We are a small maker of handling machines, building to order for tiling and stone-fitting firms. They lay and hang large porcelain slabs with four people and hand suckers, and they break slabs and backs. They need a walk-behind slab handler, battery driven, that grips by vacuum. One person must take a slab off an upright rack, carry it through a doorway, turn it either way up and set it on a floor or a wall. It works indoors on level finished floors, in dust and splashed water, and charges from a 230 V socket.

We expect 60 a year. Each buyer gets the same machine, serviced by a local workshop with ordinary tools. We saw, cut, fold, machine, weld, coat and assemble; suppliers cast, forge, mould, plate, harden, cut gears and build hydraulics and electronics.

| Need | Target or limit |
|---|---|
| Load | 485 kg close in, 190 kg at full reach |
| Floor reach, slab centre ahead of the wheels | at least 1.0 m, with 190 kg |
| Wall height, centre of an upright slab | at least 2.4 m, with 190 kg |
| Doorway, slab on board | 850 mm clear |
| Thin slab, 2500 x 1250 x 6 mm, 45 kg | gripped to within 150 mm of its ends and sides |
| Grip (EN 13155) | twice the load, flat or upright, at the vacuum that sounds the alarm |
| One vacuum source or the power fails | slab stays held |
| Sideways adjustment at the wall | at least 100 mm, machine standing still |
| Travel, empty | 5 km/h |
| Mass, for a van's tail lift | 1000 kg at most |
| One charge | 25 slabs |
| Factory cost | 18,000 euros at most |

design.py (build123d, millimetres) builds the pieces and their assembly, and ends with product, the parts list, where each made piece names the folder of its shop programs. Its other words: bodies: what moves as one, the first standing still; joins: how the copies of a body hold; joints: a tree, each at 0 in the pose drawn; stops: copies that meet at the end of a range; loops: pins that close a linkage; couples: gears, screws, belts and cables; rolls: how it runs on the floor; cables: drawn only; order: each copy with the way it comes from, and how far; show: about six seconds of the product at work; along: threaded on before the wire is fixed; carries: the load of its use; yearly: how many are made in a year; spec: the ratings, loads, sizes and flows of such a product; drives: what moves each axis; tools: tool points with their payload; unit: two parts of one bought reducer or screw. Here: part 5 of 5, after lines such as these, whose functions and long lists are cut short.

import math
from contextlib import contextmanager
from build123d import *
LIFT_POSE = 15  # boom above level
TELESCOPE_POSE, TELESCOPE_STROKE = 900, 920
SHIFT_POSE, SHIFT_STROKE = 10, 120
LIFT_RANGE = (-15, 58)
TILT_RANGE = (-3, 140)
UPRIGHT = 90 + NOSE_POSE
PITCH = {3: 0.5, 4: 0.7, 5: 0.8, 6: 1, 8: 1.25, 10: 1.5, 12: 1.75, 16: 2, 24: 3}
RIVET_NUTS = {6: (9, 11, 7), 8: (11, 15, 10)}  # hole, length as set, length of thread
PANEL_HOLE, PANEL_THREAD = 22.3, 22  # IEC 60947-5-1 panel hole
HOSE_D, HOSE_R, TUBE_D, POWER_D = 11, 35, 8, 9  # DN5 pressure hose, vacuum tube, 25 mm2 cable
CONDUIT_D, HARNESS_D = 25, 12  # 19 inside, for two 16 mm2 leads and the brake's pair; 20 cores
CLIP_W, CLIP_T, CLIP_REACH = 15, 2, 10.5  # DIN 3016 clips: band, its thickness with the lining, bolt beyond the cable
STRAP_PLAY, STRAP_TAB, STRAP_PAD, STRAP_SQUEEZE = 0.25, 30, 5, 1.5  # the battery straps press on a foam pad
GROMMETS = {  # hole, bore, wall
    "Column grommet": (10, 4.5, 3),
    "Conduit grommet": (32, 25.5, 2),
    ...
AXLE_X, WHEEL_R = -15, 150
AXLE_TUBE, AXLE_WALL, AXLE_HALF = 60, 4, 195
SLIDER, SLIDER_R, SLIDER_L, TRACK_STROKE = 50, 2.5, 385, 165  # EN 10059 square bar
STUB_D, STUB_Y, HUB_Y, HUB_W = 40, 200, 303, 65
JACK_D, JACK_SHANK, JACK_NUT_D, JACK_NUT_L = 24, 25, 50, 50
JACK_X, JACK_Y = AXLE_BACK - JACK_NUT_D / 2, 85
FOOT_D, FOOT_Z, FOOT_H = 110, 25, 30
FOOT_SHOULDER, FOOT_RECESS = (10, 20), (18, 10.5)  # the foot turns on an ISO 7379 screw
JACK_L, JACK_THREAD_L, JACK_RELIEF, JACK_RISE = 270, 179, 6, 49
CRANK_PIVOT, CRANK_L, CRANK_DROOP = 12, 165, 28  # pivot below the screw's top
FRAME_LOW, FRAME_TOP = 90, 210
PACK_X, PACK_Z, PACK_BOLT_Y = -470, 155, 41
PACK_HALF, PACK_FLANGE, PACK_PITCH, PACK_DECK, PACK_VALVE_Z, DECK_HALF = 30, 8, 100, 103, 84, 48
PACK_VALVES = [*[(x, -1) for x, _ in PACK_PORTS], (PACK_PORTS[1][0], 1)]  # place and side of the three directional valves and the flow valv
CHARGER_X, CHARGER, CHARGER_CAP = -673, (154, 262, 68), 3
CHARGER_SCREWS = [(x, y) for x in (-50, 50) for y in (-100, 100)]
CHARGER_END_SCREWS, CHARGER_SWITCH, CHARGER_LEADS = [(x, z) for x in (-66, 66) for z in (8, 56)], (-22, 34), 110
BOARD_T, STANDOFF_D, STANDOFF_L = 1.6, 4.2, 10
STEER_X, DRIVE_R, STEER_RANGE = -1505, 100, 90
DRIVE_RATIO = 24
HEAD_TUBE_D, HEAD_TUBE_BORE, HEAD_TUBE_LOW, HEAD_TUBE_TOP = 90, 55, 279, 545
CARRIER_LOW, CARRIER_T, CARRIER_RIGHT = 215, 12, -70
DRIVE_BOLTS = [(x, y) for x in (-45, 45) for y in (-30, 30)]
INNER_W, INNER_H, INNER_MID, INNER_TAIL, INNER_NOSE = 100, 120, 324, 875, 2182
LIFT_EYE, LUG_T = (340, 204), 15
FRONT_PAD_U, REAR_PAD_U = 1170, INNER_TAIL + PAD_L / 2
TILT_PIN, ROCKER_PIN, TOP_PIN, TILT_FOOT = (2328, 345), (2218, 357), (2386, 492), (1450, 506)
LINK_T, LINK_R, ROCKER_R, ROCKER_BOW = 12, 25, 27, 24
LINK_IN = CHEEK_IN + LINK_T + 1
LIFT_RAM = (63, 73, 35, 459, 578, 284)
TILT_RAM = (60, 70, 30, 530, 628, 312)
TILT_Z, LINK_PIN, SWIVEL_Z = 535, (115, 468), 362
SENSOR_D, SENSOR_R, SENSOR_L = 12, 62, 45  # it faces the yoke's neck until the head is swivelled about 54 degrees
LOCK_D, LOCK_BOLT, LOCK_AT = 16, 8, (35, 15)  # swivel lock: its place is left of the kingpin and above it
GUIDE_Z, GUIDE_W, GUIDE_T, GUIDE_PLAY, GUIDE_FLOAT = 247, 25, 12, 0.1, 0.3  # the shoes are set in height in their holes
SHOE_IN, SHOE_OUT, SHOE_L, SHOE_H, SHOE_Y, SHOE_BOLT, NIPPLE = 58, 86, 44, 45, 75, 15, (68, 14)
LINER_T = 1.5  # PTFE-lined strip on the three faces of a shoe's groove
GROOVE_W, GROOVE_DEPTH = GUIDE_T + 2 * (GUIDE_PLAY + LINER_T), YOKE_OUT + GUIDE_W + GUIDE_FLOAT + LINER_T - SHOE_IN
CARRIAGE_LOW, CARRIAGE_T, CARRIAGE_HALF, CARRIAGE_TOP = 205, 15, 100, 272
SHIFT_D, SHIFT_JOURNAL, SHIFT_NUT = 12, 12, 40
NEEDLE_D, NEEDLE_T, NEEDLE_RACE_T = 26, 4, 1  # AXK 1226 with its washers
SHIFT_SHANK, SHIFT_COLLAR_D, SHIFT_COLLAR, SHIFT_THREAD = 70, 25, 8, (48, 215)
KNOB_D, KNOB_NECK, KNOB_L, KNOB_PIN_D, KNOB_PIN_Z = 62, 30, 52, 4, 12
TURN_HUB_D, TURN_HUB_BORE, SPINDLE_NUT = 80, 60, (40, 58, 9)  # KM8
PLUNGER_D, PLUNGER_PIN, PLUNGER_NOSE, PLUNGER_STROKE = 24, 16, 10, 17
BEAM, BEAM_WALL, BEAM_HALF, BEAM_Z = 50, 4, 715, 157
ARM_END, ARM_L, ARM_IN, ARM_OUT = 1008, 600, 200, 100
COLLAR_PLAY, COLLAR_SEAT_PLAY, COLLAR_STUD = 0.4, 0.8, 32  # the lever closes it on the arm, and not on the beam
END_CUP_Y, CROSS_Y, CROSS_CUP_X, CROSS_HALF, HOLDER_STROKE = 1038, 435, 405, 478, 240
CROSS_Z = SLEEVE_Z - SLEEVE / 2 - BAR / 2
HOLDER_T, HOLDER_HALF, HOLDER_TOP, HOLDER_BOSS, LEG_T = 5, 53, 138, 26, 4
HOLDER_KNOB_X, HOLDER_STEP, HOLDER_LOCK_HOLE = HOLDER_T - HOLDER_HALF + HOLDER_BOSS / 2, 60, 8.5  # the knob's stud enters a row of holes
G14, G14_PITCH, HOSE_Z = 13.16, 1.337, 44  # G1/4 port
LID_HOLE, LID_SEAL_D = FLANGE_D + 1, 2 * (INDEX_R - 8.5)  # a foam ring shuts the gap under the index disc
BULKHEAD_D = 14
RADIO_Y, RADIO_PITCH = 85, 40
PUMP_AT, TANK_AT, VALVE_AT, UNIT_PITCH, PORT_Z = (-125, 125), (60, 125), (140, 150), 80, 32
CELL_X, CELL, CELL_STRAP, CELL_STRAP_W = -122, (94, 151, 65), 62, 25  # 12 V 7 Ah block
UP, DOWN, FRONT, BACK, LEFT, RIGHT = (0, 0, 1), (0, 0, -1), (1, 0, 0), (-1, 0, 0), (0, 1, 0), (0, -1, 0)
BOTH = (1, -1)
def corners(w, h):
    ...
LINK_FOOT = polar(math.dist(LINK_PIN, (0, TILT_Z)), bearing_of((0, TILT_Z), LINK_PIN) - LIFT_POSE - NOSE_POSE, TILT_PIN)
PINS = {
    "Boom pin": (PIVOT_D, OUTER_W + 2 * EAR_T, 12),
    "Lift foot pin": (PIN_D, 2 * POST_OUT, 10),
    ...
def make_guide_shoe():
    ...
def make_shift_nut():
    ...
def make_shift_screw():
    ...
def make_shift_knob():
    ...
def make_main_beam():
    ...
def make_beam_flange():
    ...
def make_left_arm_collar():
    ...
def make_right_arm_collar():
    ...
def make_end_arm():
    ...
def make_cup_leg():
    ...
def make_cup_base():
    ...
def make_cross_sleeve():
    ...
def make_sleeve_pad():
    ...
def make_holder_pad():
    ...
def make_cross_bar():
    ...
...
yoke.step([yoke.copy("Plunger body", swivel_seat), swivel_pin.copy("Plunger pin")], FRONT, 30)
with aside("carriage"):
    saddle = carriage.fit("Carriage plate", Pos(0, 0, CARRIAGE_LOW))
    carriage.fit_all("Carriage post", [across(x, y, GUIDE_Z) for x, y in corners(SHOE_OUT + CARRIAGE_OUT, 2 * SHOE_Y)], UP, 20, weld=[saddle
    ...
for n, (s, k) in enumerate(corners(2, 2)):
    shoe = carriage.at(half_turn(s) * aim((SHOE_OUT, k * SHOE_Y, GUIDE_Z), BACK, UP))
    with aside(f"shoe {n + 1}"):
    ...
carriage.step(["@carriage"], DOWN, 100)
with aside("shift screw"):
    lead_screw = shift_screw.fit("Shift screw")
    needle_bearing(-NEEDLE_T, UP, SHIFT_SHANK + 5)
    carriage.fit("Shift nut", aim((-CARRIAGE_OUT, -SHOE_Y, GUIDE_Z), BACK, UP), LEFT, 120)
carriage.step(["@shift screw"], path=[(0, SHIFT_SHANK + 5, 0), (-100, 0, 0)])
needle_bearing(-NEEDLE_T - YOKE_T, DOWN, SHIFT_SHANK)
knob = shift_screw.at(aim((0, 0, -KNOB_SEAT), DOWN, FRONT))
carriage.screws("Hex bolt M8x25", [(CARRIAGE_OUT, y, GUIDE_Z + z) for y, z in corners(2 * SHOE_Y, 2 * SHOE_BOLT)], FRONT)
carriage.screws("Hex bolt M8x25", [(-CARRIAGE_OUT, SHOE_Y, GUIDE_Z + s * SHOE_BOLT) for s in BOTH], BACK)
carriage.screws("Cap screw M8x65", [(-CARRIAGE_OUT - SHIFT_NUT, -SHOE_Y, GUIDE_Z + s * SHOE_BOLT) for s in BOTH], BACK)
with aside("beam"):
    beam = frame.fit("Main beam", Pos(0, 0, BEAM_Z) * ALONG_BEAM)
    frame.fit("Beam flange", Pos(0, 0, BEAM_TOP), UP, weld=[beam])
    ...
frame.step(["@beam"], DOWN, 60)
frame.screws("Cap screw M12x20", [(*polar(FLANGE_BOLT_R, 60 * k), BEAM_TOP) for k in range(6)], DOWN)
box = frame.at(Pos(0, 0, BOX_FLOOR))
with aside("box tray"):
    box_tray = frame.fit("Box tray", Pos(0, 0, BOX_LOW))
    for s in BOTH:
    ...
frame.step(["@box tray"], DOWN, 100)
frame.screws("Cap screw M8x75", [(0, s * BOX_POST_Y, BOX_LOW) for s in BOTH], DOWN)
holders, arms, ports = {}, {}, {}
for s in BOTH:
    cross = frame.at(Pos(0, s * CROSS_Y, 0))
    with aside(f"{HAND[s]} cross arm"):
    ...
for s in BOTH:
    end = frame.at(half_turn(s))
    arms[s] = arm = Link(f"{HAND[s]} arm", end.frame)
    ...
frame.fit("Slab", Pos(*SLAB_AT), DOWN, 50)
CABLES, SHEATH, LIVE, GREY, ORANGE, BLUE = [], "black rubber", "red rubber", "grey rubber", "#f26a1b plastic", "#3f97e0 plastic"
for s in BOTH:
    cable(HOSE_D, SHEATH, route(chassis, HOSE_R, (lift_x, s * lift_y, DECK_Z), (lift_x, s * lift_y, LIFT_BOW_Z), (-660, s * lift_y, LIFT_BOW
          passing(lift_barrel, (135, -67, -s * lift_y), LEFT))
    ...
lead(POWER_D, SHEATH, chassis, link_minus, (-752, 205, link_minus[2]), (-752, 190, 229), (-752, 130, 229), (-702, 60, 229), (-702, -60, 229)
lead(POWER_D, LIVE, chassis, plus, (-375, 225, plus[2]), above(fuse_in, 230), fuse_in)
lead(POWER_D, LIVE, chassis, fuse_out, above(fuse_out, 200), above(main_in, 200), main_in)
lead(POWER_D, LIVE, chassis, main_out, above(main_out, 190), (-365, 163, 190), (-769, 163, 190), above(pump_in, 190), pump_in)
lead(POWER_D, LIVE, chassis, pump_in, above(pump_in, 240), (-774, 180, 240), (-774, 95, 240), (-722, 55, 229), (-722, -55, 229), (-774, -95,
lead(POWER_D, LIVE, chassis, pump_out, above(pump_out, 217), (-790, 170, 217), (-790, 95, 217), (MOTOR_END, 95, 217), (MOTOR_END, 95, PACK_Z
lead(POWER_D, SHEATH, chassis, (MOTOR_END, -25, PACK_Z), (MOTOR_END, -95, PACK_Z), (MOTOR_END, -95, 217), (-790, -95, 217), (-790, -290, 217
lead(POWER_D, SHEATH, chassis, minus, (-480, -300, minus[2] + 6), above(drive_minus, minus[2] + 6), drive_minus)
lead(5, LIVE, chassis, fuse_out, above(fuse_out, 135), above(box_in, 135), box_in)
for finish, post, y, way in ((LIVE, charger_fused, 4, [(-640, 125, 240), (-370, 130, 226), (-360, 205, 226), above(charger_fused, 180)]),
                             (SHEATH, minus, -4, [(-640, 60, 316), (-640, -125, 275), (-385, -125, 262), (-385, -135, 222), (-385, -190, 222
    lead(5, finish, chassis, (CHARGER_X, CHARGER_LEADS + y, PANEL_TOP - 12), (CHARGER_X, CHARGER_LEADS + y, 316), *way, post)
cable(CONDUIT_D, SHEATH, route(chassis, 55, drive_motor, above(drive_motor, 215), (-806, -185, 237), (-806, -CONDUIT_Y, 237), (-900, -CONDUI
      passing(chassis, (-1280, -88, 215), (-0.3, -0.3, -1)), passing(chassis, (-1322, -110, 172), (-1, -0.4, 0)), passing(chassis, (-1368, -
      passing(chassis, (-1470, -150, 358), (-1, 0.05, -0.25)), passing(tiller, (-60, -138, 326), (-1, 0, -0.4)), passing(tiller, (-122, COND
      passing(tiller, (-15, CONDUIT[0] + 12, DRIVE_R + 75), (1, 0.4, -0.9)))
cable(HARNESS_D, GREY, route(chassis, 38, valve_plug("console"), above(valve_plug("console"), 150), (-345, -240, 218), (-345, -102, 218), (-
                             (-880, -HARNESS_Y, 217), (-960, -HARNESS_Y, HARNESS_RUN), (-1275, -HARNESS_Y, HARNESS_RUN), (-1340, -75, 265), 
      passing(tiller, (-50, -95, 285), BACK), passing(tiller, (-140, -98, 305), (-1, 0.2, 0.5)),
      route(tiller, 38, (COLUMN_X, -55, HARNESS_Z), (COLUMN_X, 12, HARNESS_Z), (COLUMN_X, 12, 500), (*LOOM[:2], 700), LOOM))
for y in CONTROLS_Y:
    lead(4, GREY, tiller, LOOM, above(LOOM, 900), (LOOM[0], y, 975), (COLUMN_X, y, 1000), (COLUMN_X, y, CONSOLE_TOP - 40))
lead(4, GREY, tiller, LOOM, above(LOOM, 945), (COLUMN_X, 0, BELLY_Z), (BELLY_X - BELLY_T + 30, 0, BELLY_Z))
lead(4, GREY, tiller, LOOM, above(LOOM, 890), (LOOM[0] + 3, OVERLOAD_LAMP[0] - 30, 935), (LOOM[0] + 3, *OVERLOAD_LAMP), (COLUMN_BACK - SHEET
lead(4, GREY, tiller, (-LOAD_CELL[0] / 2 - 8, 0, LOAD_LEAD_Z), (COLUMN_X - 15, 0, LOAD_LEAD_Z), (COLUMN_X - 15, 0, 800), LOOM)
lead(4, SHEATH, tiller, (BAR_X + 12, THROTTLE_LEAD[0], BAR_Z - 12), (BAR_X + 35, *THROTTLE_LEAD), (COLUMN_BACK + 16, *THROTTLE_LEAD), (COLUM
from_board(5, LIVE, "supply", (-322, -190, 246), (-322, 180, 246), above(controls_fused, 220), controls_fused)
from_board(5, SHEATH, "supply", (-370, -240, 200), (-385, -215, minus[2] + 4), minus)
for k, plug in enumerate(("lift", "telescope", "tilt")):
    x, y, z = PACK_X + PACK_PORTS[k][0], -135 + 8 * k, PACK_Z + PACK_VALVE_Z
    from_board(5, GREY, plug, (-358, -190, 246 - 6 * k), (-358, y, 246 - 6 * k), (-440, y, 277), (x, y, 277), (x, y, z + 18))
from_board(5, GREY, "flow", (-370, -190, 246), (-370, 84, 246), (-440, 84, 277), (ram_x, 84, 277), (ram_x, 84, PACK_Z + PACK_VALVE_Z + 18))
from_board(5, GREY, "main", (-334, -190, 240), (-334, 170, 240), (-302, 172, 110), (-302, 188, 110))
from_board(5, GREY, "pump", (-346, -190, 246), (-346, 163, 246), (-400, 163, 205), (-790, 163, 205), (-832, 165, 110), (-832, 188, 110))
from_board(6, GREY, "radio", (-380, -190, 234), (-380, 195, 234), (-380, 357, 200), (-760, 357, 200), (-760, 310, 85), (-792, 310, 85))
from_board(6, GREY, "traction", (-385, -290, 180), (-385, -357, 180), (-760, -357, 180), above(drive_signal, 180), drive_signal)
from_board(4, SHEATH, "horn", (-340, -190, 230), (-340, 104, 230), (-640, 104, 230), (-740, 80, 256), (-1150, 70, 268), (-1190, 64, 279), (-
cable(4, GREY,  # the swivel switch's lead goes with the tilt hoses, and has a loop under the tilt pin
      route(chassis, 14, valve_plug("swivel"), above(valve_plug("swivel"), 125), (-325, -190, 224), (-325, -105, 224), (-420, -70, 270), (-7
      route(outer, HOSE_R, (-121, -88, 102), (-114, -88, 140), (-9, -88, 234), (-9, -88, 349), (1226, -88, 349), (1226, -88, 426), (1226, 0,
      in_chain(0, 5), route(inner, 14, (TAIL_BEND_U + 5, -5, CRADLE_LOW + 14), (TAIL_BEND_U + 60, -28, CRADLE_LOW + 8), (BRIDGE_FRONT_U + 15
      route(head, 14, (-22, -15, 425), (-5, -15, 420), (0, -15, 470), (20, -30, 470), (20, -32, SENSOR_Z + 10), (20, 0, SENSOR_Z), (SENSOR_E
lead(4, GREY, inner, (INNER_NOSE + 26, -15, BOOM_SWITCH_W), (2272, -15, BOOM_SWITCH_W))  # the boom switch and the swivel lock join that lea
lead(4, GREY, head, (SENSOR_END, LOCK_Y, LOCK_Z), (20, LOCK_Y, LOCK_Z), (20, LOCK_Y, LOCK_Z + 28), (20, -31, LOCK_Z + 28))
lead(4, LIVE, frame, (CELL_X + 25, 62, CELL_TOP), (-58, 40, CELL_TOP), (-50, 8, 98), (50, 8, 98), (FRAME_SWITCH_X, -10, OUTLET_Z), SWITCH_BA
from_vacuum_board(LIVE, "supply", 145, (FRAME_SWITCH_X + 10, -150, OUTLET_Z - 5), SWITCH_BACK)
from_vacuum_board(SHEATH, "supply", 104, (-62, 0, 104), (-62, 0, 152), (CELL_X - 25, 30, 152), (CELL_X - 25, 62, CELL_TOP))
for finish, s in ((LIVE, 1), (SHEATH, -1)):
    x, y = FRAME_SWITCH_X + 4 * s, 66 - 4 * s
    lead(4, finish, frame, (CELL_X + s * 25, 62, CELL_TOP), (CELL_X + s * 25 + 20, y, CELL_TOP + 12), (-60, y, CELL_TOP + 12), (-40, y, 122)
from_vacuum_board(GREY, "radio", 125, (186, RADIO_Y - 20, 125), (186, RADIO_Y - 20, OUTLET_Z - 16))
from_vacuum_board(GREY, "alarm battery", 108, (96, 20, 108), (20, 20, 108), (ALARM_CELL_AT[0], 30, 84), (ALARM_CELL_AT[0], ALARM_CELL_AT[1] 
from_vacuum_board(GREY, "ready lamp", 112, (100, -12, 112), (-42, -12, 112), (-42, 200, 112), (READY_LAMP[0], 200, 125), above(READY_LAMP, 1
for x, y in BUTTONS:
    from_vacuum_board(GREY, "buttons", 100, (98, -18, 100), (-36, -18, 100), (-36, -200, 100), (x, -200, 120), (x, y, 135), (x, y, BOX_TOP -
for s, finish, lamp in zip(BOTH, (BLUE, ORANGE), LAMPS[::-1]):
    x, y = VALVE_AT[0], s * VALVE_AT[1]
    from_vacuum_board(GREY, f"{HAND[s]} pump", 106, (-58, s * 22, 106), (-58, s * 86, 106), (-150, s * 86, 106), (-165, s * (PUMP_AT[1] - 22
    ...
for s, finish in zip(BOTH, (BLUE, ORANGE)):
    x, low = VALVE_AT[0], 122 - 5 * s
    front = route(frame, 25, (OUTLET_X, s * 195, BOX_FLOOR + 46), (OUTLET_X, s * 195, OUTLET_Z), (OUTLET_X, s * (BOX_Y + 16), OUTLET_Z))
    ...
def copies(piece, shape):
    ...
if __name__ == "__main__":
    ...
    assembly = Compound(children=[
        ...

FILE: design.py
        *copies("Spindle nut", make_lock_nut(*SPINDLE_NUT)),  # Spindle nut
        *copies("Guide shoe", make_guide_shoe()),  # Guide shoe
        *copies("Floor liner", make_strip(GROOVE_W - 0.2, SHOE_L, LINER_T)),  # Floor liner
        *copies("Flank liner", make_strip(SHOE_L, GROOVE_DEPTH - LINER_T, LINER_T, (NIPPLE[1], 0))),  # Flank liner
        *copies("Grease nipple", make_grease_nipple()),  # Grease nipple
        *copies("Shift screw", make_shift_screw()),  # Shift screw
        *copies("Needle cage", make_ring(SHIFT_JOURNAL + 0.1, NEEDLE_D, NEEDLE_T - NEEDLE_RACE_T)),  # Needle cage
        *copies("Needle race", make_ring(SHIFT_JOURNAL, NEEDLE_D, NEEDLE_RACE_T)),  # Needle race
        *copies("Shift nut", make_shift_nut()),  # Shift nut
        *copies("Shift knob", make_shift_knob()),  # Shift knob
        *copies("Spring pin", make_spring_pin(KNOB_PIN_D, KNOB_NECK)),  # Spring pin
        *copies("Main beam", make_main_beam()),  # Main beam
        *copies("Beam flange", make_beam_flange()),  # Beam flange
        *copies("Rivet nut M8", make_rivet_nut(8)),  # Rivet nut M8
        *copies("Box lid", make_box_lid()),  # Box lid
        *copies("Vacuum gauge", make_vacuum_gauge()),  # Vacuum gauge
        *copies("Warning lamp", make_warning_lamp()),  # Warning lamp
        *copies("Ready lamp", make_warning_lamp()),  # Ready lamp
        *copies("Frame button", make_frame_button()),  # Frame button
        *copies("Frame switch", make_frame_switch()),  # Frame switch
        *copies("Charging socket", make_charging_socket()),  # Charging socket
        *copies("Bulkhead union", make_bulkhead_union()),  # Bulkhead union
        *copies("Bulkhead nut", make_nut(BULKHEAD_D, 17, 4)),  # Bulkhead nut
        *copies("Lid seal", make_ring(LID_HOLE, LID_SEAL_D, 8)),  # Lid seal
        *copies("Frame receiver", make_frame_receiver()),  # Frame receiver
        *copies("Box tray", make_box_tray()),  # Box tray
        *copies("Seam strip", make_seam_strip()),  # Seam strip
        *copies("Vacuum board", make_vacuum_board()),  # Vacuum board
        *copies("Vacuum pump", make_vacuum_pump()),  # Vacuum pump
        *copies("Vacuum tank", make_vacuum_tank()),  # Vacuum tank
        *copies("Vacuum valve", make_vacuum_valve()),  # Vacuum valve
        *copies("Alarm battery", make_alarm_battery()),  # Alarm battery
        *copies("Frame battery", make_cell()),  # Frame battery
        *copies("Cell strap", make_cell_strap()),  # Cell strap
        *copies("Cell pad", make_strip(CELL[0] - 14, CELL_STRAP_W, STRAP_PAD)),  # Cell pad
        *copies("Nut M4", make_nut(4, 7, 3.2)),  # Nut M4
        *copies("Box post", make_box_post()),  # Box post
        *copies("Cross bar", make_cross_bar()),  # Cross bar
        *copies("Cross sleeve", make_cross_sleeve()),  # Cross sleeve
        *copies("Sleeve pad", make_sleeve_pad()),  # Sleeve pad
        *copies("Cup holder", make_cup_holder()),  # Cup holder
        *copies("Holder pad", make_holder_pad()),  # Holder pad
        *copies("Cup disc", make_cup_disc()),  # Cup disc
        *copies("Cup seal", make_cup_seal()),  # Cup seal
        *copies("Cup tee", make_cup_tee()),  # Cup tee
        *copies("Star knob", make_star_knob()),  # Star knob
        *copies("Tube plug", make_tube_plug()),  # Tube plug
        *copies("Cup elbow", make_cup_elbow()),  # Cup elbow
        *copies("Cup coupling", make_cup_coupling()),  # Cup coupling
        *copies("Left arm collar", make_left_arm_collar()),  # Left arm collar
        *copies("End arm", make_end_arm()),  # End arm
        *copies("Cup leg", make_cup_leg()),  # Cup leg
        *copies("Cup base", make_cup_base()),  # Cup base
        *copies("Arm lever", make_clamp_lever(8, COLLAR_STUD)),  # Arm lever
        *copies("Right arm collar", make_right_arm_collar()),  # Right arm collar
        *copies("Slab", make_slab()),  # Slab
        *copies("Countersunk screw M10x25", make_screw("ISO10642", 10, 25)),  # Countersunk screw M10x25
        *copies("Hex bolt M6x12", make_screw("ISO4017", 6, 12)),  # Hex bolt M6x12
        *copies("Hex bolt M6x16", make_screw("ISO4017", 6, 16)),  # Hex bolt M6x16
        *copies("Hex bolt M6x20", make_screw("ISO4017", 6, 20)),  # Hex bolt M6x20
        *copies("Hex bolt M8x16", make_screw("ISO4017", 8, 16)),  # Hex bolt M8x16
        *copies("Hex bolt M8x20", make_screw("ISO4017", 8, 20)),  # Hex bolt M8x20
        *copies("Hex bolt M8x25", make_screw("ISO4017", 8, 25)),  # Hex bolt M8x25
        *copies("Hex bolt M10x16", make_screw("ISO4017", 10, 16)),  # Hex bolt M10x16
        *copies("Hex bolt M10x20", make_screw("ISO4017", 10, 20)),  # Hex bolt M10x20
        *copies("Hex bolt M10x25", make_screw("ISO4017", 10, 25)),  # Hex bolt M10x25
        *copies("Hex bolt M12x25", make_screw("ISO4017", 12, 25)),  # Hex bolt M12x25
        *copies("Hex bolt M12x30", make_screw("ISO4017", 12, 30)),  # Hex bolt M12x30
        *copies("Set screw M8x10", make_screw("ISO4026", 8, 10)),  # Set screw M8x10
        *copies("Set screw M10x16", make_screw("ISO4026", 10, 16)),  # Set screw M10x16
        *copies("Cap screw M6x10", make_screw("ISO4762", 6, 10)),  # Cap screw M6x10
        *copies("Cap screw M6x12", make_screw("ISO4762", 6, 12)),  # Cap screw M6x12
        *copies("Cap screw M6x16", make_screw("ISO4762", 6, 16)),  # Cap screw M6x16
        *copies("Cap screw M6x20", make_screw("ISO4762", 6, 20)),  # Cap screw M6x20
        *copies("Cap screw M8x14", make_screw("ISO4762", 8, 14)),  # Cap screw M8x14
        *copies("Cap screw M8x45", make_screw("ISO4762", 8, 45)),  # Cap screw M8x45
        *copies("Cap screw M8x65", make_screw("ISO4762", 8, 65)),  # Cap screw M8x65
        *copies("Cap screw M8x75", make_screw("ISO4762", 8, 75)),  # Cap screw M8x75
        *copies("Cap screw M10x10", make_screw("ISO4762", 10, 10)),  # Cap screw M10x10
        *copies("Cap screw M12x12", make_screw("ISO4762", 12, 12)),  # Cap screw M12x12
        *copies("Cap screw M12x20", make_screw("ISO4762", 12, 20)),  # Cap screw M12x20
        *copies("Pan screw M3x6", make_screw("ISO7045", 3, 6)),  # Pan screw M3x6
        *copies("Button screw M4x8", make_screw("ISO7380", 4, 8)),  # Button screw M4x8
        *copies("Button screw M5x6", make_screw("ISO7380", 5, 6)),  # Button screw M5x6
        *copies("Button screw M5x8", make_screw("ISO7380", 5, 8)),  # Button screw M5x8
        *copies("Button screw M5x10", make_screw("ISO7380", 5, 10)),  # Button screw M5x10
        *copies("Button screw M6x10", make_screw("ISO7380", 6, 10)),  # Button screw M6x10
        *copies("Button screw M6x12", make_screw("ISO7380", 6, 12)),  # Button screw M6x12
    ])

# ======== Product
RED, ZINC, WHITE, BLACK = "#a3202a paint", "zinc steel", "#eeeef2 paint", "black paint"
S355, S235, DC01 = "structural steel S355", "mild steel S235", "steel DC01"
MADE = {
    (S355, RED): ["Axle tube", "Axle face", "Chassis rail", "Cross tube", "Post plate", "Post front", "Neck top", "Pivot boss", "Head tube", "Ballast bar", "Ballast collar", "Jack nut",
                  "Drive carrier", "Stem hub", "Tiller column", "Tiller arm", "Outer boom", "Boom ear", "Lift lug", "Head cheek", "Link tube", "Index plate", "Bracket back", "King boss"],
    (S235, RED): ["Bay floor", "Battery tray", "Tiller gusset", "Console post", "Bar bracket", "Belly plate", "Handlebar", "Mouth stirrup", "Boom tail", "Pad boss", "Inner ballast"],
    (DC01, RED): ["Pod wrap", "Pod outer side", "Pod inner side", "Centre panel", "Tiller cowl", "Motor guard", "Console back", "Console front", "Console side", "Console top", "Hose duct"],
    (S355, ZINC): ["Track slider", "Axle block", "Stub axle", "Sliding boom", "Cradle plate", "Cradle bridge", "Boom nose", "Rocker boss", "Tip boss", "Rocker", "Tilt link", "Yoke front", "Yoke back", "Yoke end", "Guide rail",
                   "Rotation hub", "Index disc", "Main beam", "Beam flange", "End arm", "Cross bar", "Cross sleeve", "Carriage plate", "Carriage post", "Cup leg", "Eye sleeve", "Pin flag"],
    (S235, ZINC): ["Wheel spacer", "Jack foot", "Stem collar", "Stem spacer", "Chain tail", "Rocker spacer", "End washer", "Cup base", "Sleeve pad", "Pad button"],
    (DC01, ZINC): ["Battery strap", "Cell strap", "Jack crank"],
    ("steel C45", ZINC): ["Jack screw", "Shift screw", "Guide shoe"],
    ("steel C45", "steel"): ["Steering stem"],
    ("alloy steel 42CrMo4", ZINC): [*PINS, "Flush pin", "Spindle"],
    (S355, BLACK): ["Cup holder", "Left arm collar", "Right arm collar"],
    (S235, BLACK): ["Holder pad", "End cap"],
    ("stainless steel 304", "steel"): ["Guide shim", "Top shim"],
    (S235, WHITE): ["Ballast plate"],
    (DC01, WHITE): ["Box lid", "Box tray", "Seam strip"],
    ("aluminium 6061-T6", "aluminium"): ["Cup disc", "Shift knob", "Box post"],
    ("phosphor bronze", "bronze"): ["Shift nut"],
    ("acetal (POM)", "black plastic"): ["Guide pad", "Top pad", "Bottom pad"],
    ("rubber EPDM", "#e0362c rubber"): ["Cup seal"],
    ("FR4", "green"): ["Valve board", "Vacuum board"],
}


def thread(male, d, start, end, pitch=None):
    return {"male": male, "d": d, "pitch": pitch or PITCH[d], "from": list(start), "to": list(end)}


def stud(d, z0, z1, pitch=None):
    return [thread(True, d, (0, 0, z0), (0, 0, z1), pitch)]


def tapped(d, points, way, depth, pitch=None):
    return [thread(False, d, point, Vector(point) + Vector(way) * depth, pitch) for point in points]


def bought(name, finish, material, grams, threads=None, **more):
    return {"bought": name, "finish": finish, "material": material, "grams": grams, **({"threads": threads} if threads else {}), **more}


DRIVE_UNIT = "wheel drive: DC motor 24 V 1 kW with planetary reducer 24:1 and spring-applied brake"
LIFT_UNIT = "hydraulic cylinder 63/35 x 284 with counterbalance valve"
TELESCOPE_UNIT = "hydraulic cylinder 40/30 x 920 with holding valve, bore side relieved at 120 bar"
TILT_UNIT = "hydraulic cylinder 60/30 x 312 with holding valves and a relief valve"  # the bore side is relieved at 150 bar
WHEEL_UNIT = "polyurethane wheel 300 x 65 on a cast iron core"
PLUNGER_UNIT = "spring index plunger M24 x 2, hardened pin 16, with T-handle"
DARK, PLASTIC = "#3a3a40 paint", "black plastic"
PANEL = stud(PANEL_THREAD, 0, -12, 1)
FEET = lambda along: tapped(4, [Vector(along) * (s * UNIT_PITCH / 2) for s in BOTH], UP, 8)
BOUGHT = {
    "Wheel core": bought(WHEEL_UNIT, DARK, "cast iron", 8500),
    "Wheel tread": bought(WHEEL_UNIT, "#b9483c rubber", "TPU", 850),
    "Wheel bearing inner": bought("ball bearing 6206-2RS", "steel", "steel", 90),
    "Wheel bearing outer": bought("ball bearing 6206-2RS", "steel", "steel", 110),
    "Steering bearing cone": bought("taper roller bearing 32007", "steel", "steel", 140),
    "Steering bearing cup": bought("taper roller bearing 32007", "steel", "steel", 80),
    "Spindle bearing cone": bought("taper roller bearing 32008", "steel", "steel", 170),
    "Spindle bearing cup": bought("taper roller bearing 32008", "steel", "steel", 100),
    "Spindle nut": bought("self-locking shaft nut KM8, M40 x 1.5", "steel", "steel", 85, tapped(SPINDLE_NUT[0], [(0, 0, 0)], UP, SPINDLE_NUT[2], 1.5)),
    "Stem shim": bought("set of shim rings DIN 988 25 x 35, 1 thick in all", "steel", "steel", 4),
    "Steering seal": bought("lip seal DIN 3760 45 x 62 x 7", "black rubber", "rubber NBR", 18),
    "Bearing shield": bought("Nilos ring 32008 X AV", ZINC, "steel", 6),
    "Load cell": bought("through-hole load cell 10 kN, 35 x 64 x 20, IP67, 4 to 20 mA", "steel", "stainless steel 304", 330),
    "Swivel switch": bought("inductive switch M12 x 1, 4 mm, PNP, 24 V 200 mA", "nickel", "brass", 25, stud(SENSOR_D, SENSOR_L - 8, 0, 1)),
    "Switch nut": bought("lock nut M12 x 1", "nickel", "brass", 4, tapped(SENSOR_D, [(0, 0, 0)], UP, 4, 1)),
    "Swivel lock": bought("solenoid bolt M16 x 1, 8 mm bolt sprung out by 8 mm, 24 V 8 W", "nickel", "steel", 60, stud(LOCK_D, SENSOR_L - 8, 0, 1)),
    "Boom switch": bought("inclination switch 24 V 1 A, closed below 25 degrees", PLASTIC, "ABS", 50),
    "Pivot bush": bought("PTFE-lined bronze bush ISO 3547 35 x 39 x 30", "bronze", "phosphor bronze", 60),
    "Pin bush": bought("PTFE-lined bronze bush ISO 3547 25 x 28 x 25", "bronze", "phosphor bronze", 27),
    "Link bush": bought("PTFE-lined bronze bush ISO 3547 25 x 28 x 12", "bronze", "phosphor bronze", 13),
    "Screw bush": bought("PTFE-lined bronze bush ISO 3547 12 x 14 x 10", "bronze", "phosphor bronze", 4),
    "Pivot thrust washer": bought("PTFE-lined bronze thrust washer 36 x 60 x 1.5", "bronze", "phosphor bronze", 24),
    "Pin thrust washer": bought("PTFE-lined bronze thrust washer 26 x 44 x 1.5", "bronze", "phosphor bronze", 13),
    "Needle cage": bought("needle thrust bearing AXK 1226 with two washers", "steel", "steel", 7),
    "Needle race": bought("needle thrust bearing AXK 1226 with two washers", "steel", "steel", 3),
    "Floor liner": bought("PTFE-lined bronze slide strip 44 x 15 x 1.5", "bronze", "phosphor bronze", 8),
    "Flank liner": bought("PTFE-lined bronze slide strip 44 x 19 x 1.5", "bronze", "phosphor bronze", 10),
    "Stem pin": bought("spring pin ISO 8752 8 x 60", "blackened steel", "spring steel", 15),
    "Spring pin": bought("spring pin ISO 8752 4 x 30", "blackened steel", "spring steel", 2),
    "Shoulder screw": bought("shoulder screw ISO 7379 10 x 20, M8", "blackened steel", "steel", 26, stud(8, -FOOT_SHOULDER[1], -FOOT_SHOULDER[1] - 13)),
    **{f"Rivet nut M{d}": bought(f"knurled rivet nut M{d}, flush head", ZINC, "steel", d / 2, tapped(d, [(0, 0, -length)], UP, threaded)) for d, (_, length, threaded) in RIVET_NUTS.items()},
    **{piece: bought(f"rubber-lined pipe clip DIN 3016, {d} x {CLIP_W}", ZINC, "steel", d) for piece, d in (("Hose clamp", HOSE_D), ("Cable clamp", CONDUIT_D), ("Harness clamp", HARNESS_D))},
    "Battery pad": bought("self-adhesive EPDM foam strip 30 x 5, 300 long", "black rubber", "foam", 7),
    "Cell pad": bought("self-adhesive EPDM foam strip 25 x 5, 80 long", "black rubber", "foam", 2),
    "Lid seal": bought("self-adhesive closed-cell EPDM foam strip 6 x 8, 650 long", "black rubber", "foam", 6),
    "Notch trim": bought("clip-on edge trim for 2 mm sheet, 170 long", "black rubber", "rubber EPDM", 6),
    "Hose way trim": bought("clip-on edge trim for 2 mm sheet, 420 long", "black rubber", "rubber EPDM", 15),
    "Track lever": bought("adjustable clamp lever M10 x 20", PLASTIC, "steel", 110, stud(10, 20, 0)),
    "Arm lever": bought("adjustable clamp lever M8 x 32", PLASTIC, "steel", 100, stud(8, COLLAR_STUD, 0)),
    "Star knob": bought("star knob M8 x 16", PLASTIC, "PA6-GF30", 25, stud(8, 16, 0)),
    "Crank grip": bought("revolving handle M8", PLASTIC, "PA6-GF30", 55, stud(8, 0, -12)),
    "Plunger body": bought(PLUNGER_UNIT, ZINC, "steel", 150, stud(PLUNGER_D, 0, -PLUNGER_NOSE, 2)),
    "Plunger pin": bought(PLUNGER_UNIT, PLASTIC, "steel", 110),
    "Grease nipple": bought("grease nipple M6 with cap", "red plastic", "steel", 4, stud(6, 0, -6)),
    "Housing nipple": bought("grease nipple M6 with cap", "yellow plastic", "steel", 4, stud(6, 0, -6)),
    "Handle": bought("bridge handle, 117 centres", PLASTIC, "PA6-GF30", 60),
    "Grip": bought("handlebar grip 22", "#45484f rubber", "rubber", 50),
    "Throttle grip": bought("two-way Hall twist throttle 22 with forward and reverse contacts", "#45484f rubber", "rubber", 90),
    "Tube plug": bought("ribbed tube plug 40 x 40", "#b8bcc4 plastic", "LDPE", 8),
    "Lift barrel": bought(LIFT_UNIT, DARK, "steel", 7500),
    "Lift elbow": bought(LIFT_UNIT, "#cdbf9a paint", "steel", 120),
    "Lift rod": bought(LIFT_UNIT, "chrome", "steel", 5200),
    "Telescope barrel": bought(TELESCOPE_UNIT, DARK, "steel", 9200),
    "Telescope rod": bought(TELESCOPE_UNIT, "chrome", "steel", 7000, tapped(8, [(0, -22, 0)], LEFT, 10)),
    "Tilt barrel": bought(TILT_UNIT, DARK, "steel", 6900),
    "Tilt elbow": bought(TILT_UNIT, "#cdbf9a paint", "steel", 120),
    "Tilt rod": bought(TILT_UNIT, "chrome", "steel", 3600),
    "Tilt eye": bought(TILT_UNIT, "#26262c paint", "steel", 900),
    "Pack manifold": bought("power pack manifold with gear pump 1.2 cm3 and relief valve 230 bar", "aluminium", "aluminium", 4200,
                            tapped(10, [(0, s * PACK_BOLT_Y, FRAME_LOW - PACK_Z) for s in BOTH], UP, 20) + [t for x, s in PACK_VALVES for t in tapped(20, [(x, s * DECK_HALF, PACK_VALVE_Z)], (0, -s, 0), 25, 1.5)]
                            + [t for s in BOTH for t in tapped(6, [(s * PACK_HALF, y, z) for y, z in corners(PACK_PITCH, PACK_PITCH)], (-s, 0, 0), 16)]),
    "Pack motor": bought("DC pump motor 24 V 1.2 kW", BLACK, "steel", 7000),
    "Pack tank": bought("steel oil tank 3.5 l with breather and sight glass", DARK, "steel", 3000),  # empty; it is filled with 3 l
    "Pack valve": bought("4/3 cartridge solenoid valve 24 V 22 W", DARK, "steel", 700, stud(20, 0, -20, 1.5)),
    "Flow valve": bought("proportional three-way flow valve 0 to 3.2 l/min, 24 V 24 W, with 0 to 5 V amplifier and ramps", DARK, "steel", 550, stud(20, 0, -20, 1.5)),
    "Drive case": bought(DRIVE_UNIT, BLACK, "cast iron", 5200, tapped(10, [(x, CARRIER_LOW - DRIVE_R, -y) for x, y in DRIVE_BOLTS], RIGHT, 16)),
    "Drive motor": bought(DRIVE_UNIT, BLACK, "steel", 4200),
    "Drive brake": bought(DRIVE_UNIT, DARK, "steel", 900),
    "Brake lever": bought(DRIVE_UNIT, ZINC, "steel", 20),
    "Drive rotor": bought(DRIVE_UNIT, "copper", "steel", 2600),
    "Drive hub": bought(DRIVE_UNIT, DARK, "cast iron", 7000),
    "Drive tyre": bought(DRIVE_UNIT, "#303034 rubber", "TPU", 600),
    "Hub bearing inner": bought(DRIVE_UNIT, "steel", "steel", 70),
    "Hub bearing outer": bought(DRIVE_UNIT, "steel", "steel", 80),
    "Motor bearing inner": bought(DRIVE_UNIT, "steel", "steel", 20),
    "Motor bearing outer": bought(DRIVE_UNIT, "steel", "steel", 25),
    "Battery": bought("sealed lead-acid battery 12 V 100 Ah", "#2c2c30 plastic", "ABS", 31000),
    "Main fuse": bought("fuse 150 A in its holder", PLASTIC, "PA6-GF30", 150),
    "Fuse box": bought("fuse box with blade fuses 10 A and 30 A", PLASTIC, "PA6-GF30", 110),
    "Main contactor": bought("main contactor 24 V 150 A with isolator", PLASTIC, "PA6-GF30", 600),
    "Pump contactor": bought("pump contactor 24 V 100 A", PLASTIC, "PA6-GF30", 450),
    "Traction controller": bought("DC traction controller 24 V 130 A, reversing, with creep input and brake output", "#1f3f7a plastic", "aluminium", 900),
    "Radio receiver": bought("radio remote receiver 24 V with stop relay, 8 contacts and a 0 to 5 V output", "#d8a018 plastic", "ABS", 250),
    "Charger case": bought("on-board battery charger 24 V 20 A", "#b02a45 paint", "aluminium", 2400, tapped(5, [(x, y, 0) for x, y in CHARGER_SCREWS], UP, 10)
                           + [t for s in BOTH for t in tapped(4, [(x, s * CHARGER[1] / 2, z) for x, z in CHARGER_END_SCREWS], (0, -s, 0), 10)]),
    "Charger end": bought("end plate of the charger, with fan guard", BLACK, "aluminium", 90, tapped(12, [(CHARGER_SWITCH[0], 0, CHARGER_SWITCH[1])], RIGHT, CHARGER_CAP, 0.75)),
    "Charger inlet": bought("end plate of the charger, with earthed and fused C14 inlet", BLACK, "aluminium", 110),
    "Charger switch": bought("mains push switch 230 V 6 A", "red plastic", "PC", 15, stud(12, 0, -CHARGER_CAP, 0.75)),
    "Horn": bought("disc horn 24 V 1.5 A", PLASTIC, "steel", 250, stud(8, 0, -8)),
    "Stop button": bought("emergency stop button 22 mm, 2 NC", "red plastic", "PA6", 60, PANEL),
    "Belly button": bought("belly reversing button 22 mm", "red plastic", "PA6", 70, PANEL),
    "Horn button": bought("guarded push button 22 mm", "red plastic", "PA6", 45, PANEL),
    "Joystick": bought("four-way proportional joystick 22 mm with direction contacts", PLASTIC, "PA6", 90, PANEL),
    "Selector": bought("three-way selector switch 22 mm", "chrome", "PA6", 45, PANEL),
    "Key switch": bought("key switch 22 mm: off, tiller, radio", "chrome", "zinc", 70, PANEL),
    "Frame switch": bought("rotary main switch 22 mm with 15 A breaker", "chrome", "zinc", 60, PANEL),
    "Charging socket": bought("charging socket 12 V, 22 mm, with cap and 3 A fuse", PLASTIC, "PA6", 25, PANEL),
    "Warning lamp": bought("LED warning lamp 12 V 22 mm", "red plastic", "PC", 25, PANEL),
    "Ready lamp": bought("LED lamp 12 V 22 mm", "green plastic", "PC", 25, PANEL),
    "Overload lamp": bought("LED warning lamp with buzzer 24 V 22 mm", "red plastic", "PC", 30, PANEL),
    "Ramp plate": bought("self-adhesive aluminium plate 60 x 50 x 1: no ramps", "yellow plastic", "aluminium", 8),
    "Frame button": bought("guarded push button 22 mm, IP67", "#3a3a40 plastic", "PA6", 35, PANEL),
    "Alarm battery": bought("9 V block battery in a closed holder", PLASTIC, "ABS", 70, tapped(4, [(0, s * RADIO_PITCH / 2, 0) for s in BOTH], UP, 8)),
    "Bulkhead union": bought("push-in bulkhead union M14 x 1 for 8 mm tube", "brass", "brass", 25, stud(BULKHEAD_D, 0, -14, 1)),
    "Bulkhead nut": bought("lock nut M14 x 1", "brass", "brass", 3, tapped(BULKHEAD_D, [(0, 0, 0)], UP, 4, 1)),
    "Vacuum gauge": bought("panel vacuum gauge 50 mm, 0 to -1 bar", "chrome", "steel", 70, PANEL),
    "Panel nut": bought("panel nut M22 x 1", PLASTIC, "PA6", 3, tapped(PANEL_THREAD, [(0, 0, 0)], UP, 5, 1)),
    "Frame battery": bought("sealed lead-acid battery 12 V 7 Ah", "#2c2c30 plastic", "ABS", 2200),
    "Vacuum pump": bought("diaphragm vacuum pump 12 V 40 W, 28 l/min", "aluminium", "aluminium", 900, FEET(FRONT)),
    "Vacuum tank": bought("vacuum reservoir 0.4 l with check valve", "#2f5fa8 paint", "aluminium", 300, FEET(LEFT)),
    "Vacuum valve": bought("latching 3/2 vacuum valve 12 V 5 W with position contact, filter, water trap and two vacuum switches", DARK, "aluminium", 420, FEET(LEFT)),
    "Frame receiver": bought("radio transceiver 12 V, 3 contacts and 1 input", PLASTIC, "ABS", 45, tapped(4, [(s * RADIO_PITCH / 2, 0, 0) for s in BOTH], UP, 8)),
    **{piece: bought("rubber grommet {} x {} x {}".format(*size), "black rubber", "rubber EPDM", 3) for piece, size in GROMMETS.items()},
    "Cup elbow": bought("push-in elbow G1/4 for 8 mm tube", "nickel", "brass", 35, stud(G14, 0, -8, G14_PITCH)),
    "Cup tee": bought("push-in tee G1/4 for 8 mm tube", "nickel", "brass", 45, stud(G14, 0, -8, G14_PITCH)),
    "Cup coupling": bought("swivel elbow G1/4 with quick coupling for 8 mm tube", "brass", "brass", 90, stud(G14, 0, -8, G14_PITCH)),
    "Chain bracket": bought("end bracket of an energy chain 62 x 20, least bend R48", "#2e2e33 plastic", "PA6-GF30", 25),
    "Slab": bought("porcelain slab 2500 x 1250 x 6", "#e2ddd4 paint", "porcelain", 45000, prop=True),
    "Lock nut M8": {"bought": "ISO7040 M8"},
    "Clinch nut": {"bought": "CLINCH M6"},
    "Nut M6": {"bought": "ISO4032 M6"},
    "Nut M4": {"bought": "ISO4032 M4"},
    "Washer M8": {"bought": "ISO7089 M8"},
    "Standoff": {"bought": f"STANDOFF M3x{STANDOFF_L}"},

    **{piece: {"bought": "{} M{}x{}".format(*screw_size(piece)), "finish": ZINC} for piece in PLACES if screw_size(piece)},
}
MADE_THREADS = {
    "Jack screw": stud(JACK_D, 0, JACK_THREAD_L),
    "Jack nut": tapped(JACK_D, [(0, 0, -JACK_NUT_L / 2)], UP, JACK_NUT_L),
    "Shift screw": stud(SHIFT_D, *SHIFT_THREAD),
    "Shift nut": tapped(SHIFT_D, [(0, -SHIFT_NUT / 2, SHIFT_NUT / 2)], LEFT, SHIFT_NUT),
}
PIECES = {piece: {"folder": piece.lower().replace(" ", "_"), "material": material, "finish": finish} for (material, finish), pieces in MADE.items() for piece in pieces}
for piece, threads in MADE_THREADS.items():
    PIECES[piece]["threads"] = threads


def joint(name, kind, on, moves, link, at, axis, span=None, **more):
    return {"name": name, "type": kind, "on": on, "moves": moves, "at": link.point(*at), "axis": link.way(axis), **({"range": [round(v, 2) for v in span]} if span else {}), **more}


def copy_of(piece, body):
    return next(name for name in BODIES[body] if name.rpartition("-")[0] == piece)


ORIGIN = (0, 0, 0)
NUMBER = {1: 1, -1: 2}
JACK_TURNS = [360 * travel / PITCH[JACK_D] for travel in (-FOOT_Z, JACK_RISE)]  # to the floor: a jack runs on 40, lifting the wheels, until its shank meets the nut
KNOB_FREE, KNOB_OUT = 4 * 360, 13 * 360  # turns that take a star knob out of its hole in the bar, and out of its thread
JOINTS = [
    joint("steering", "hinge", "chassis", "tiller", tiller, (0, 0, HEAD_TUBE_LOW), UP, (-STEER_RANGE, STEER_RANGE), holds_by="hand"),
    joint("travel", "hinge", "tiller", "drive wheel", drive, ORIGIN, DOWN),
    joint("drive rotor", "hinge", "tiller", "drive rotor", drive, (0, 0, 100), DOWN),
    joint("lift", "hinge", "chassis", "outer boom", outer, ORIGIN, RIGHT, [a - LIFT_POSE for a in LIFT_RANGE]),
    joint("lift barrel", "hinge", "chassis", "lift barrel", lift_barrel, ORIGIN, UP),
    joint("lift rod", "slide", "lift barrel", "lift rod", lift_barrel, (LIFT_RAM[3], 0, 0), FRONT, (LIFT_RAM[4] - LIFT_L, LIFT_RAM[4] + LIFT_RAM[5] - LIFT_L)),
    joint("telescope", "slide", "outer boom", "sliding boom", outer, (FRONT_PAD_U, 0, INNER_MID), FRONT, (-TELESCOPE_POSE, TELESCOPE_STROKE - TELESCOPE_POSE)),
    joint("tilt", "hinge", "sliding boom", "head", inner, uw(TILT_PIN), RIGHT, TILT_RANGE),
    joint("rocker", "hinge", "sliding boom", "rockers", inner, uw(ROCKER_PIN), RIGHT),
    *[joint(f"{HAND[s]} link", "hinge", "rockers", f"{HAND[s]} link", inner, uw(TOP_PIN, s * (LINK_IN + LINK_T / 2)), RIGHT) for s in BOTH],
    joint("tilt barrel", "hinge", "sliding boom", "tilt barrel", tilt_barrel, ORIGIN, UP),
    joint("tilt rod", "slide", "tilt barrel", "tilt rod", tilt_barrel, (TILT_RAM[3], 0, 0), FRONT, (TILT_RAM[4] - TILT_L, TILT_RAM[4] + TILT_RAM[5] - TILT_L)),
    joint("swivel pin", "slide", "yoke", "swivel pin", swivel_pin, ORIGIN, UP, (0, PLUNGER_STROKE), holds_by="hand"),
    joint("swivel", "hinge", "head", "yoke", yoke, (0, 0, SWIVEL_Z), FRONT, (-90, 90), after={"tilt": UPRIGHT, "swivel pin": PLUNGER_STROKE}, holds_by=["Plunger pin-1", "Index plate-1"]),
    joint("shift screw", "hinge", "yoke", "shift screw", shift_screw, ORIGIN, UP),
    joint("side shift", "slide", "yoke", "carriage", carriage, (0, 0, GUIDE_Z), LEFT, (-SHIFT_STROKE / 2 - SHIFT_POSE, SHIFT_STROKE / 2 - SHIFT_POSE)),
    joint("index pin", "slide", "carriage", "index pin", index_pin, ORIGIN, UP, (0, PLUNGER_STROKE), holds_by="hand"),
    joint("rotation", "hinge", "carriage", "frame", frame, (0, 0, CARRIAGE_LOW), UP, after={"tilt": UPRIGHT, "index pin": PLUNGER_STROKE}, holds_by=["Plunger pin-2", "Index disc-1"]),
]
STOPS = [{"joint": "steering", "at": -s * STEER_RANGE, "between": ["Cap screw M12x12-1", f"Post plate-{NUMBER[s]}"]} for s in BOTH]
for s in BOTH:
    hand, n = HAND[s], NUMBER[s]
    JOINTS += [
        joint(f"{hand} track", "slide", "chassis", f"{hand} track", axles[s], (0, 0, AXLE_TUBE / 2), LEFT, (0, TRACK_STROKE), holds_by=[f"Track lever-{n}", f"Track slider-{n}"]),
        joint(f"{hand} wheel", "hinge", f"{hand} track", f"{hand} wheel", chassis, (AXLE_X, s * (HUB_Y + HUB_W / 2), WHEEL_R), LEFT),
        joint(f"{hand} jack", "screw", "chassis", f"{hand} jack", chassis, (JACK_X, s * JACK_Y, WHEEL_R), UP, JACK_TURNS, pitch=PITCH[JACK_D], after={f"{hand} crank": 2 * CRANK_DROOP}),
        joint(f"{hand} foot", "hinge", f"{hand} jack", f"{hand} foot", chassis, (JACK_X, s * JACK_Y, FOOT_Z + FOOT_H), UP),
        joint(f"{hand} crank", "hinge", f"{hand} jack", f"{hand} crank", cranks[s], ORIGIN, RIGHT, (0, 2 * CRANK_DROOP), holds_by="hand"),
        joint(f"{hand} arm", "slide", "frame", f"{hand} arm", arms[s], (0, BEAM_HALF, BEAM_Z), LEFT, (-ARM_IN, ARM_OUT), holds_by=[f"{hand.title()} arm collar-1", f"End arm-{n}"]),
    ]
    STOPS += [{"joint": f"{hand} track", "at": at, "between": [f"Hex bolt M8x20-{n}", f"Track slider-{n}"]} for at in (0, TRACK_STROKE)]
    STOPS += [{"joint": f"{hand} arm", "at": at, "between": [f"Hex bolt M6x16-{n}", f"End arm-{n}"]} for at in (-ARM_IN, ARM_OUT)]
for holder in holders.values():
    lock = f"{holder.name} knob"
    JOINTS += [
        joint(holder.name, "slide", "frame", holder.name, holder, (0, 0, CROSS_Z), FRONT, (-HOLDER_STROKE, 0), after={lock: KNOB_FREE},
              holds_by=[copy_of("Star knob", lock), f"Cross bar-{1 if 'left' in holder.name else 2}"]),
        joint(lock, "screw", holder.name, lock, holder, (HOLDER_KNOB_X, 0, HOLDER_TOP), UP, (0, KNOB_OUT), pitch=PITCH[8], comes_out=True),
    ]

product = {
    "name": "Walk-behind vacuum slab handling robot",
    "yearly": 60,
    "pieces": {**PIECES, **BOUGHT},
    "bodies": BODIES,
    "joins": JOINS,
    "joints": JOINTS,
    "stops": STOPS,
    "loops": [
        {"between": ["lift rod", "outer boom"], "at": outer.point(*uw(LIFT_EYE)), "axis": RIGHT},
        {"between": ["tilt rod", "rockers"], "at": inner.point(*uw(TOP_PIN)), "axis": RIGHT},
        *[{"between": [f"{HAND[s]} link", "head"], "at": inner.point(*uw(LINK_FOOT, s * (LINK_IN + LINK_T / 2))), "axis": RIGHT} for s in BOTH],
    ],
    "couples": [
        {"follows": "drive rotor", "drive": "travel", "ratio": DRIVE_RATIO, "between": ["Drive rotor-1", "Drive hub-1"], "unit": True},
        {"follows": "side shift", "drive": "shift screw", "ratio": -PITCH[SHIFT_D] / 360, "between": ["Shift nut-1", "Shift screw-1"]},
    ],
    "drives": [
        {"joint": "travel", "by": ["Drive motor-1", "Drive rotor-1"], "rated": 64, "peak": 190, "speed": 800, "brake": True},  # 3 N m x 24 x 0.9; 5 km/h
        {"joint": "lift", "by": ["Lift barrel-1", "Lift rod-1"], "rated": 13800, "peak": 17700, "speed": 4, "brake": True},  # 180 and 230 bar on 63 mm, 247 mm lever
        {"joint": "telescope", "by": ["Telescope barrel-1", "Telescope rod-1"], "rated": 9900, "peak": 12600, "speed": 42, "brake": True},  # pulling, at 180 and 230 bar; it pushes 15 kN, at 3.2 l/min
        {"joint": "tilt", "by": ["Tilt barrel-1", "Tilt rod-1"], "rated": 4100, "peak": 5200, "speed": 7, "brake": True},  # rod side; 107 mm lever with the slab upright and the boom fully raised, 55 to 171 over the range
    ],
    "tools": [{"on": "Main beam-1", "at": frame.point(*ORIGIN), "payload_kg": 485}],  # boom drawn in; 190 kg with it out
    "carries": [{"on": [f"Cup disc-{k + 1}" for k in range(6)], "newtons": 1870}],
    "rolls": {"along": FRONT, "wheels": [["left wheel", "Wheel tread-1"], ["right wheel", "Wheel tread-2"], ["travel", "Drive tyre-1", "Drive tyre-2"]], "driven_by": "travel"},
    # 24 V rail: two 12 V 100 Ah batteries in series, 150 A fuse and main contactor, 25 mm2. Ahead of the contactor, the fuse box feeds the valve board (10 A) and takes the charger (30 A), 4 mm2.
    #   Traction motor (52 A, 130 A peak) and its brake: traction controller, through the conduit. Two-way throttle and belly button: harness, valve board, controller.
    #   Pump motor (75 A): pump contactor. Its coil, the six valve coils (0.9 A each), the flow valve (1 A) and the horn (1.5 A): outputs of the valve board, a lead each.
    #   Joystick, selector and horn button: harness to the valve board's inputs, as is the radio receiver on its own lead. The key gives the machine to one of the two, whose stick sets the flow valve.
    #   Load cell under the steering head and overload lamp: harness. Under 250 N on it the lamp sounds, and only boom in and travel are left; under 1.6 kN the machine only creeps.
    #   Swivel switch: on its own lead. With the head swivelled past about 54 degrees, tilt, raise and boom out are cut, and the machine only creeps.
    #   Swivel lock (0.33 A): fed from that lead through the boom switch, which closes below 25 degrees. Without current its spring pushes the bolt into the yoke.
    #   Stop button and key, and the radio's stop relay while it has the machine, feed the main contactor's coil, all inputs and the relay of the valve coils, so they cut every drive; the brake and the holding valves then close.
    # 12 V rail on the suction frame: 7 Ah battery, fused charging socket, main switch with 15 A breaker, 1.5 mm2. A 9 V block keeps the alarm going without it.
    #   Two pumps (3.3 A each), two latching valves (0.4 A a coil), two red lamps, the green lamp and the buzzer: outputs of the vacuum board.
    #   Its inputs: each valve's position contact, its pump switch (-60 and -75 kPa) and its alarm switch (-55 kPa), the three buttons on the lid, and the frame's receiver.
    #   The valves vent only while both release buttons, or both release channels, are held; without power they stay as they are.
    #   The frame's receiver passes the alarm on to the chassis's: with low vacuum or a flat battery, raise and boom out are cut.
    # The hand-held units that work both receivers lie apart from the robot and are left out
    "cables": CABLES,
    "order": ORDER,
    "show": [
        {"move": {"lift": 15, "tilt": UPRIGHT - 15}, "seconds": 1.4},
        {"move": {"telescope": -800, "travel": 300, "index pin": PLUNGER_STROKE}, "seconds": 1.3},
        {"move": {"rotation": 90, "steering": 40}, "seconds": 1.1},
        {"move": {"rotation": 0, "steering": 0, "telescope": 0}, "seconds": 1.2},
        {"move": {"index pin": 0, "lift": -22, "tilt": 24, "shift screw": 1800}, "seconds": 1.8},
    ],
    "spec": {
        "grams": 800000,
        "volts": 24,
        "flows": [{"of": "air", "bar": 0.75, "in": ports[0, -1].point(0, 0, CUP_SKIN - HOSE_Z + 1), "out": ports[0, -1].point(*toward(12, COUPLING_WAY)), "bore": 5}],  # from under a cup into its hose
    },
}
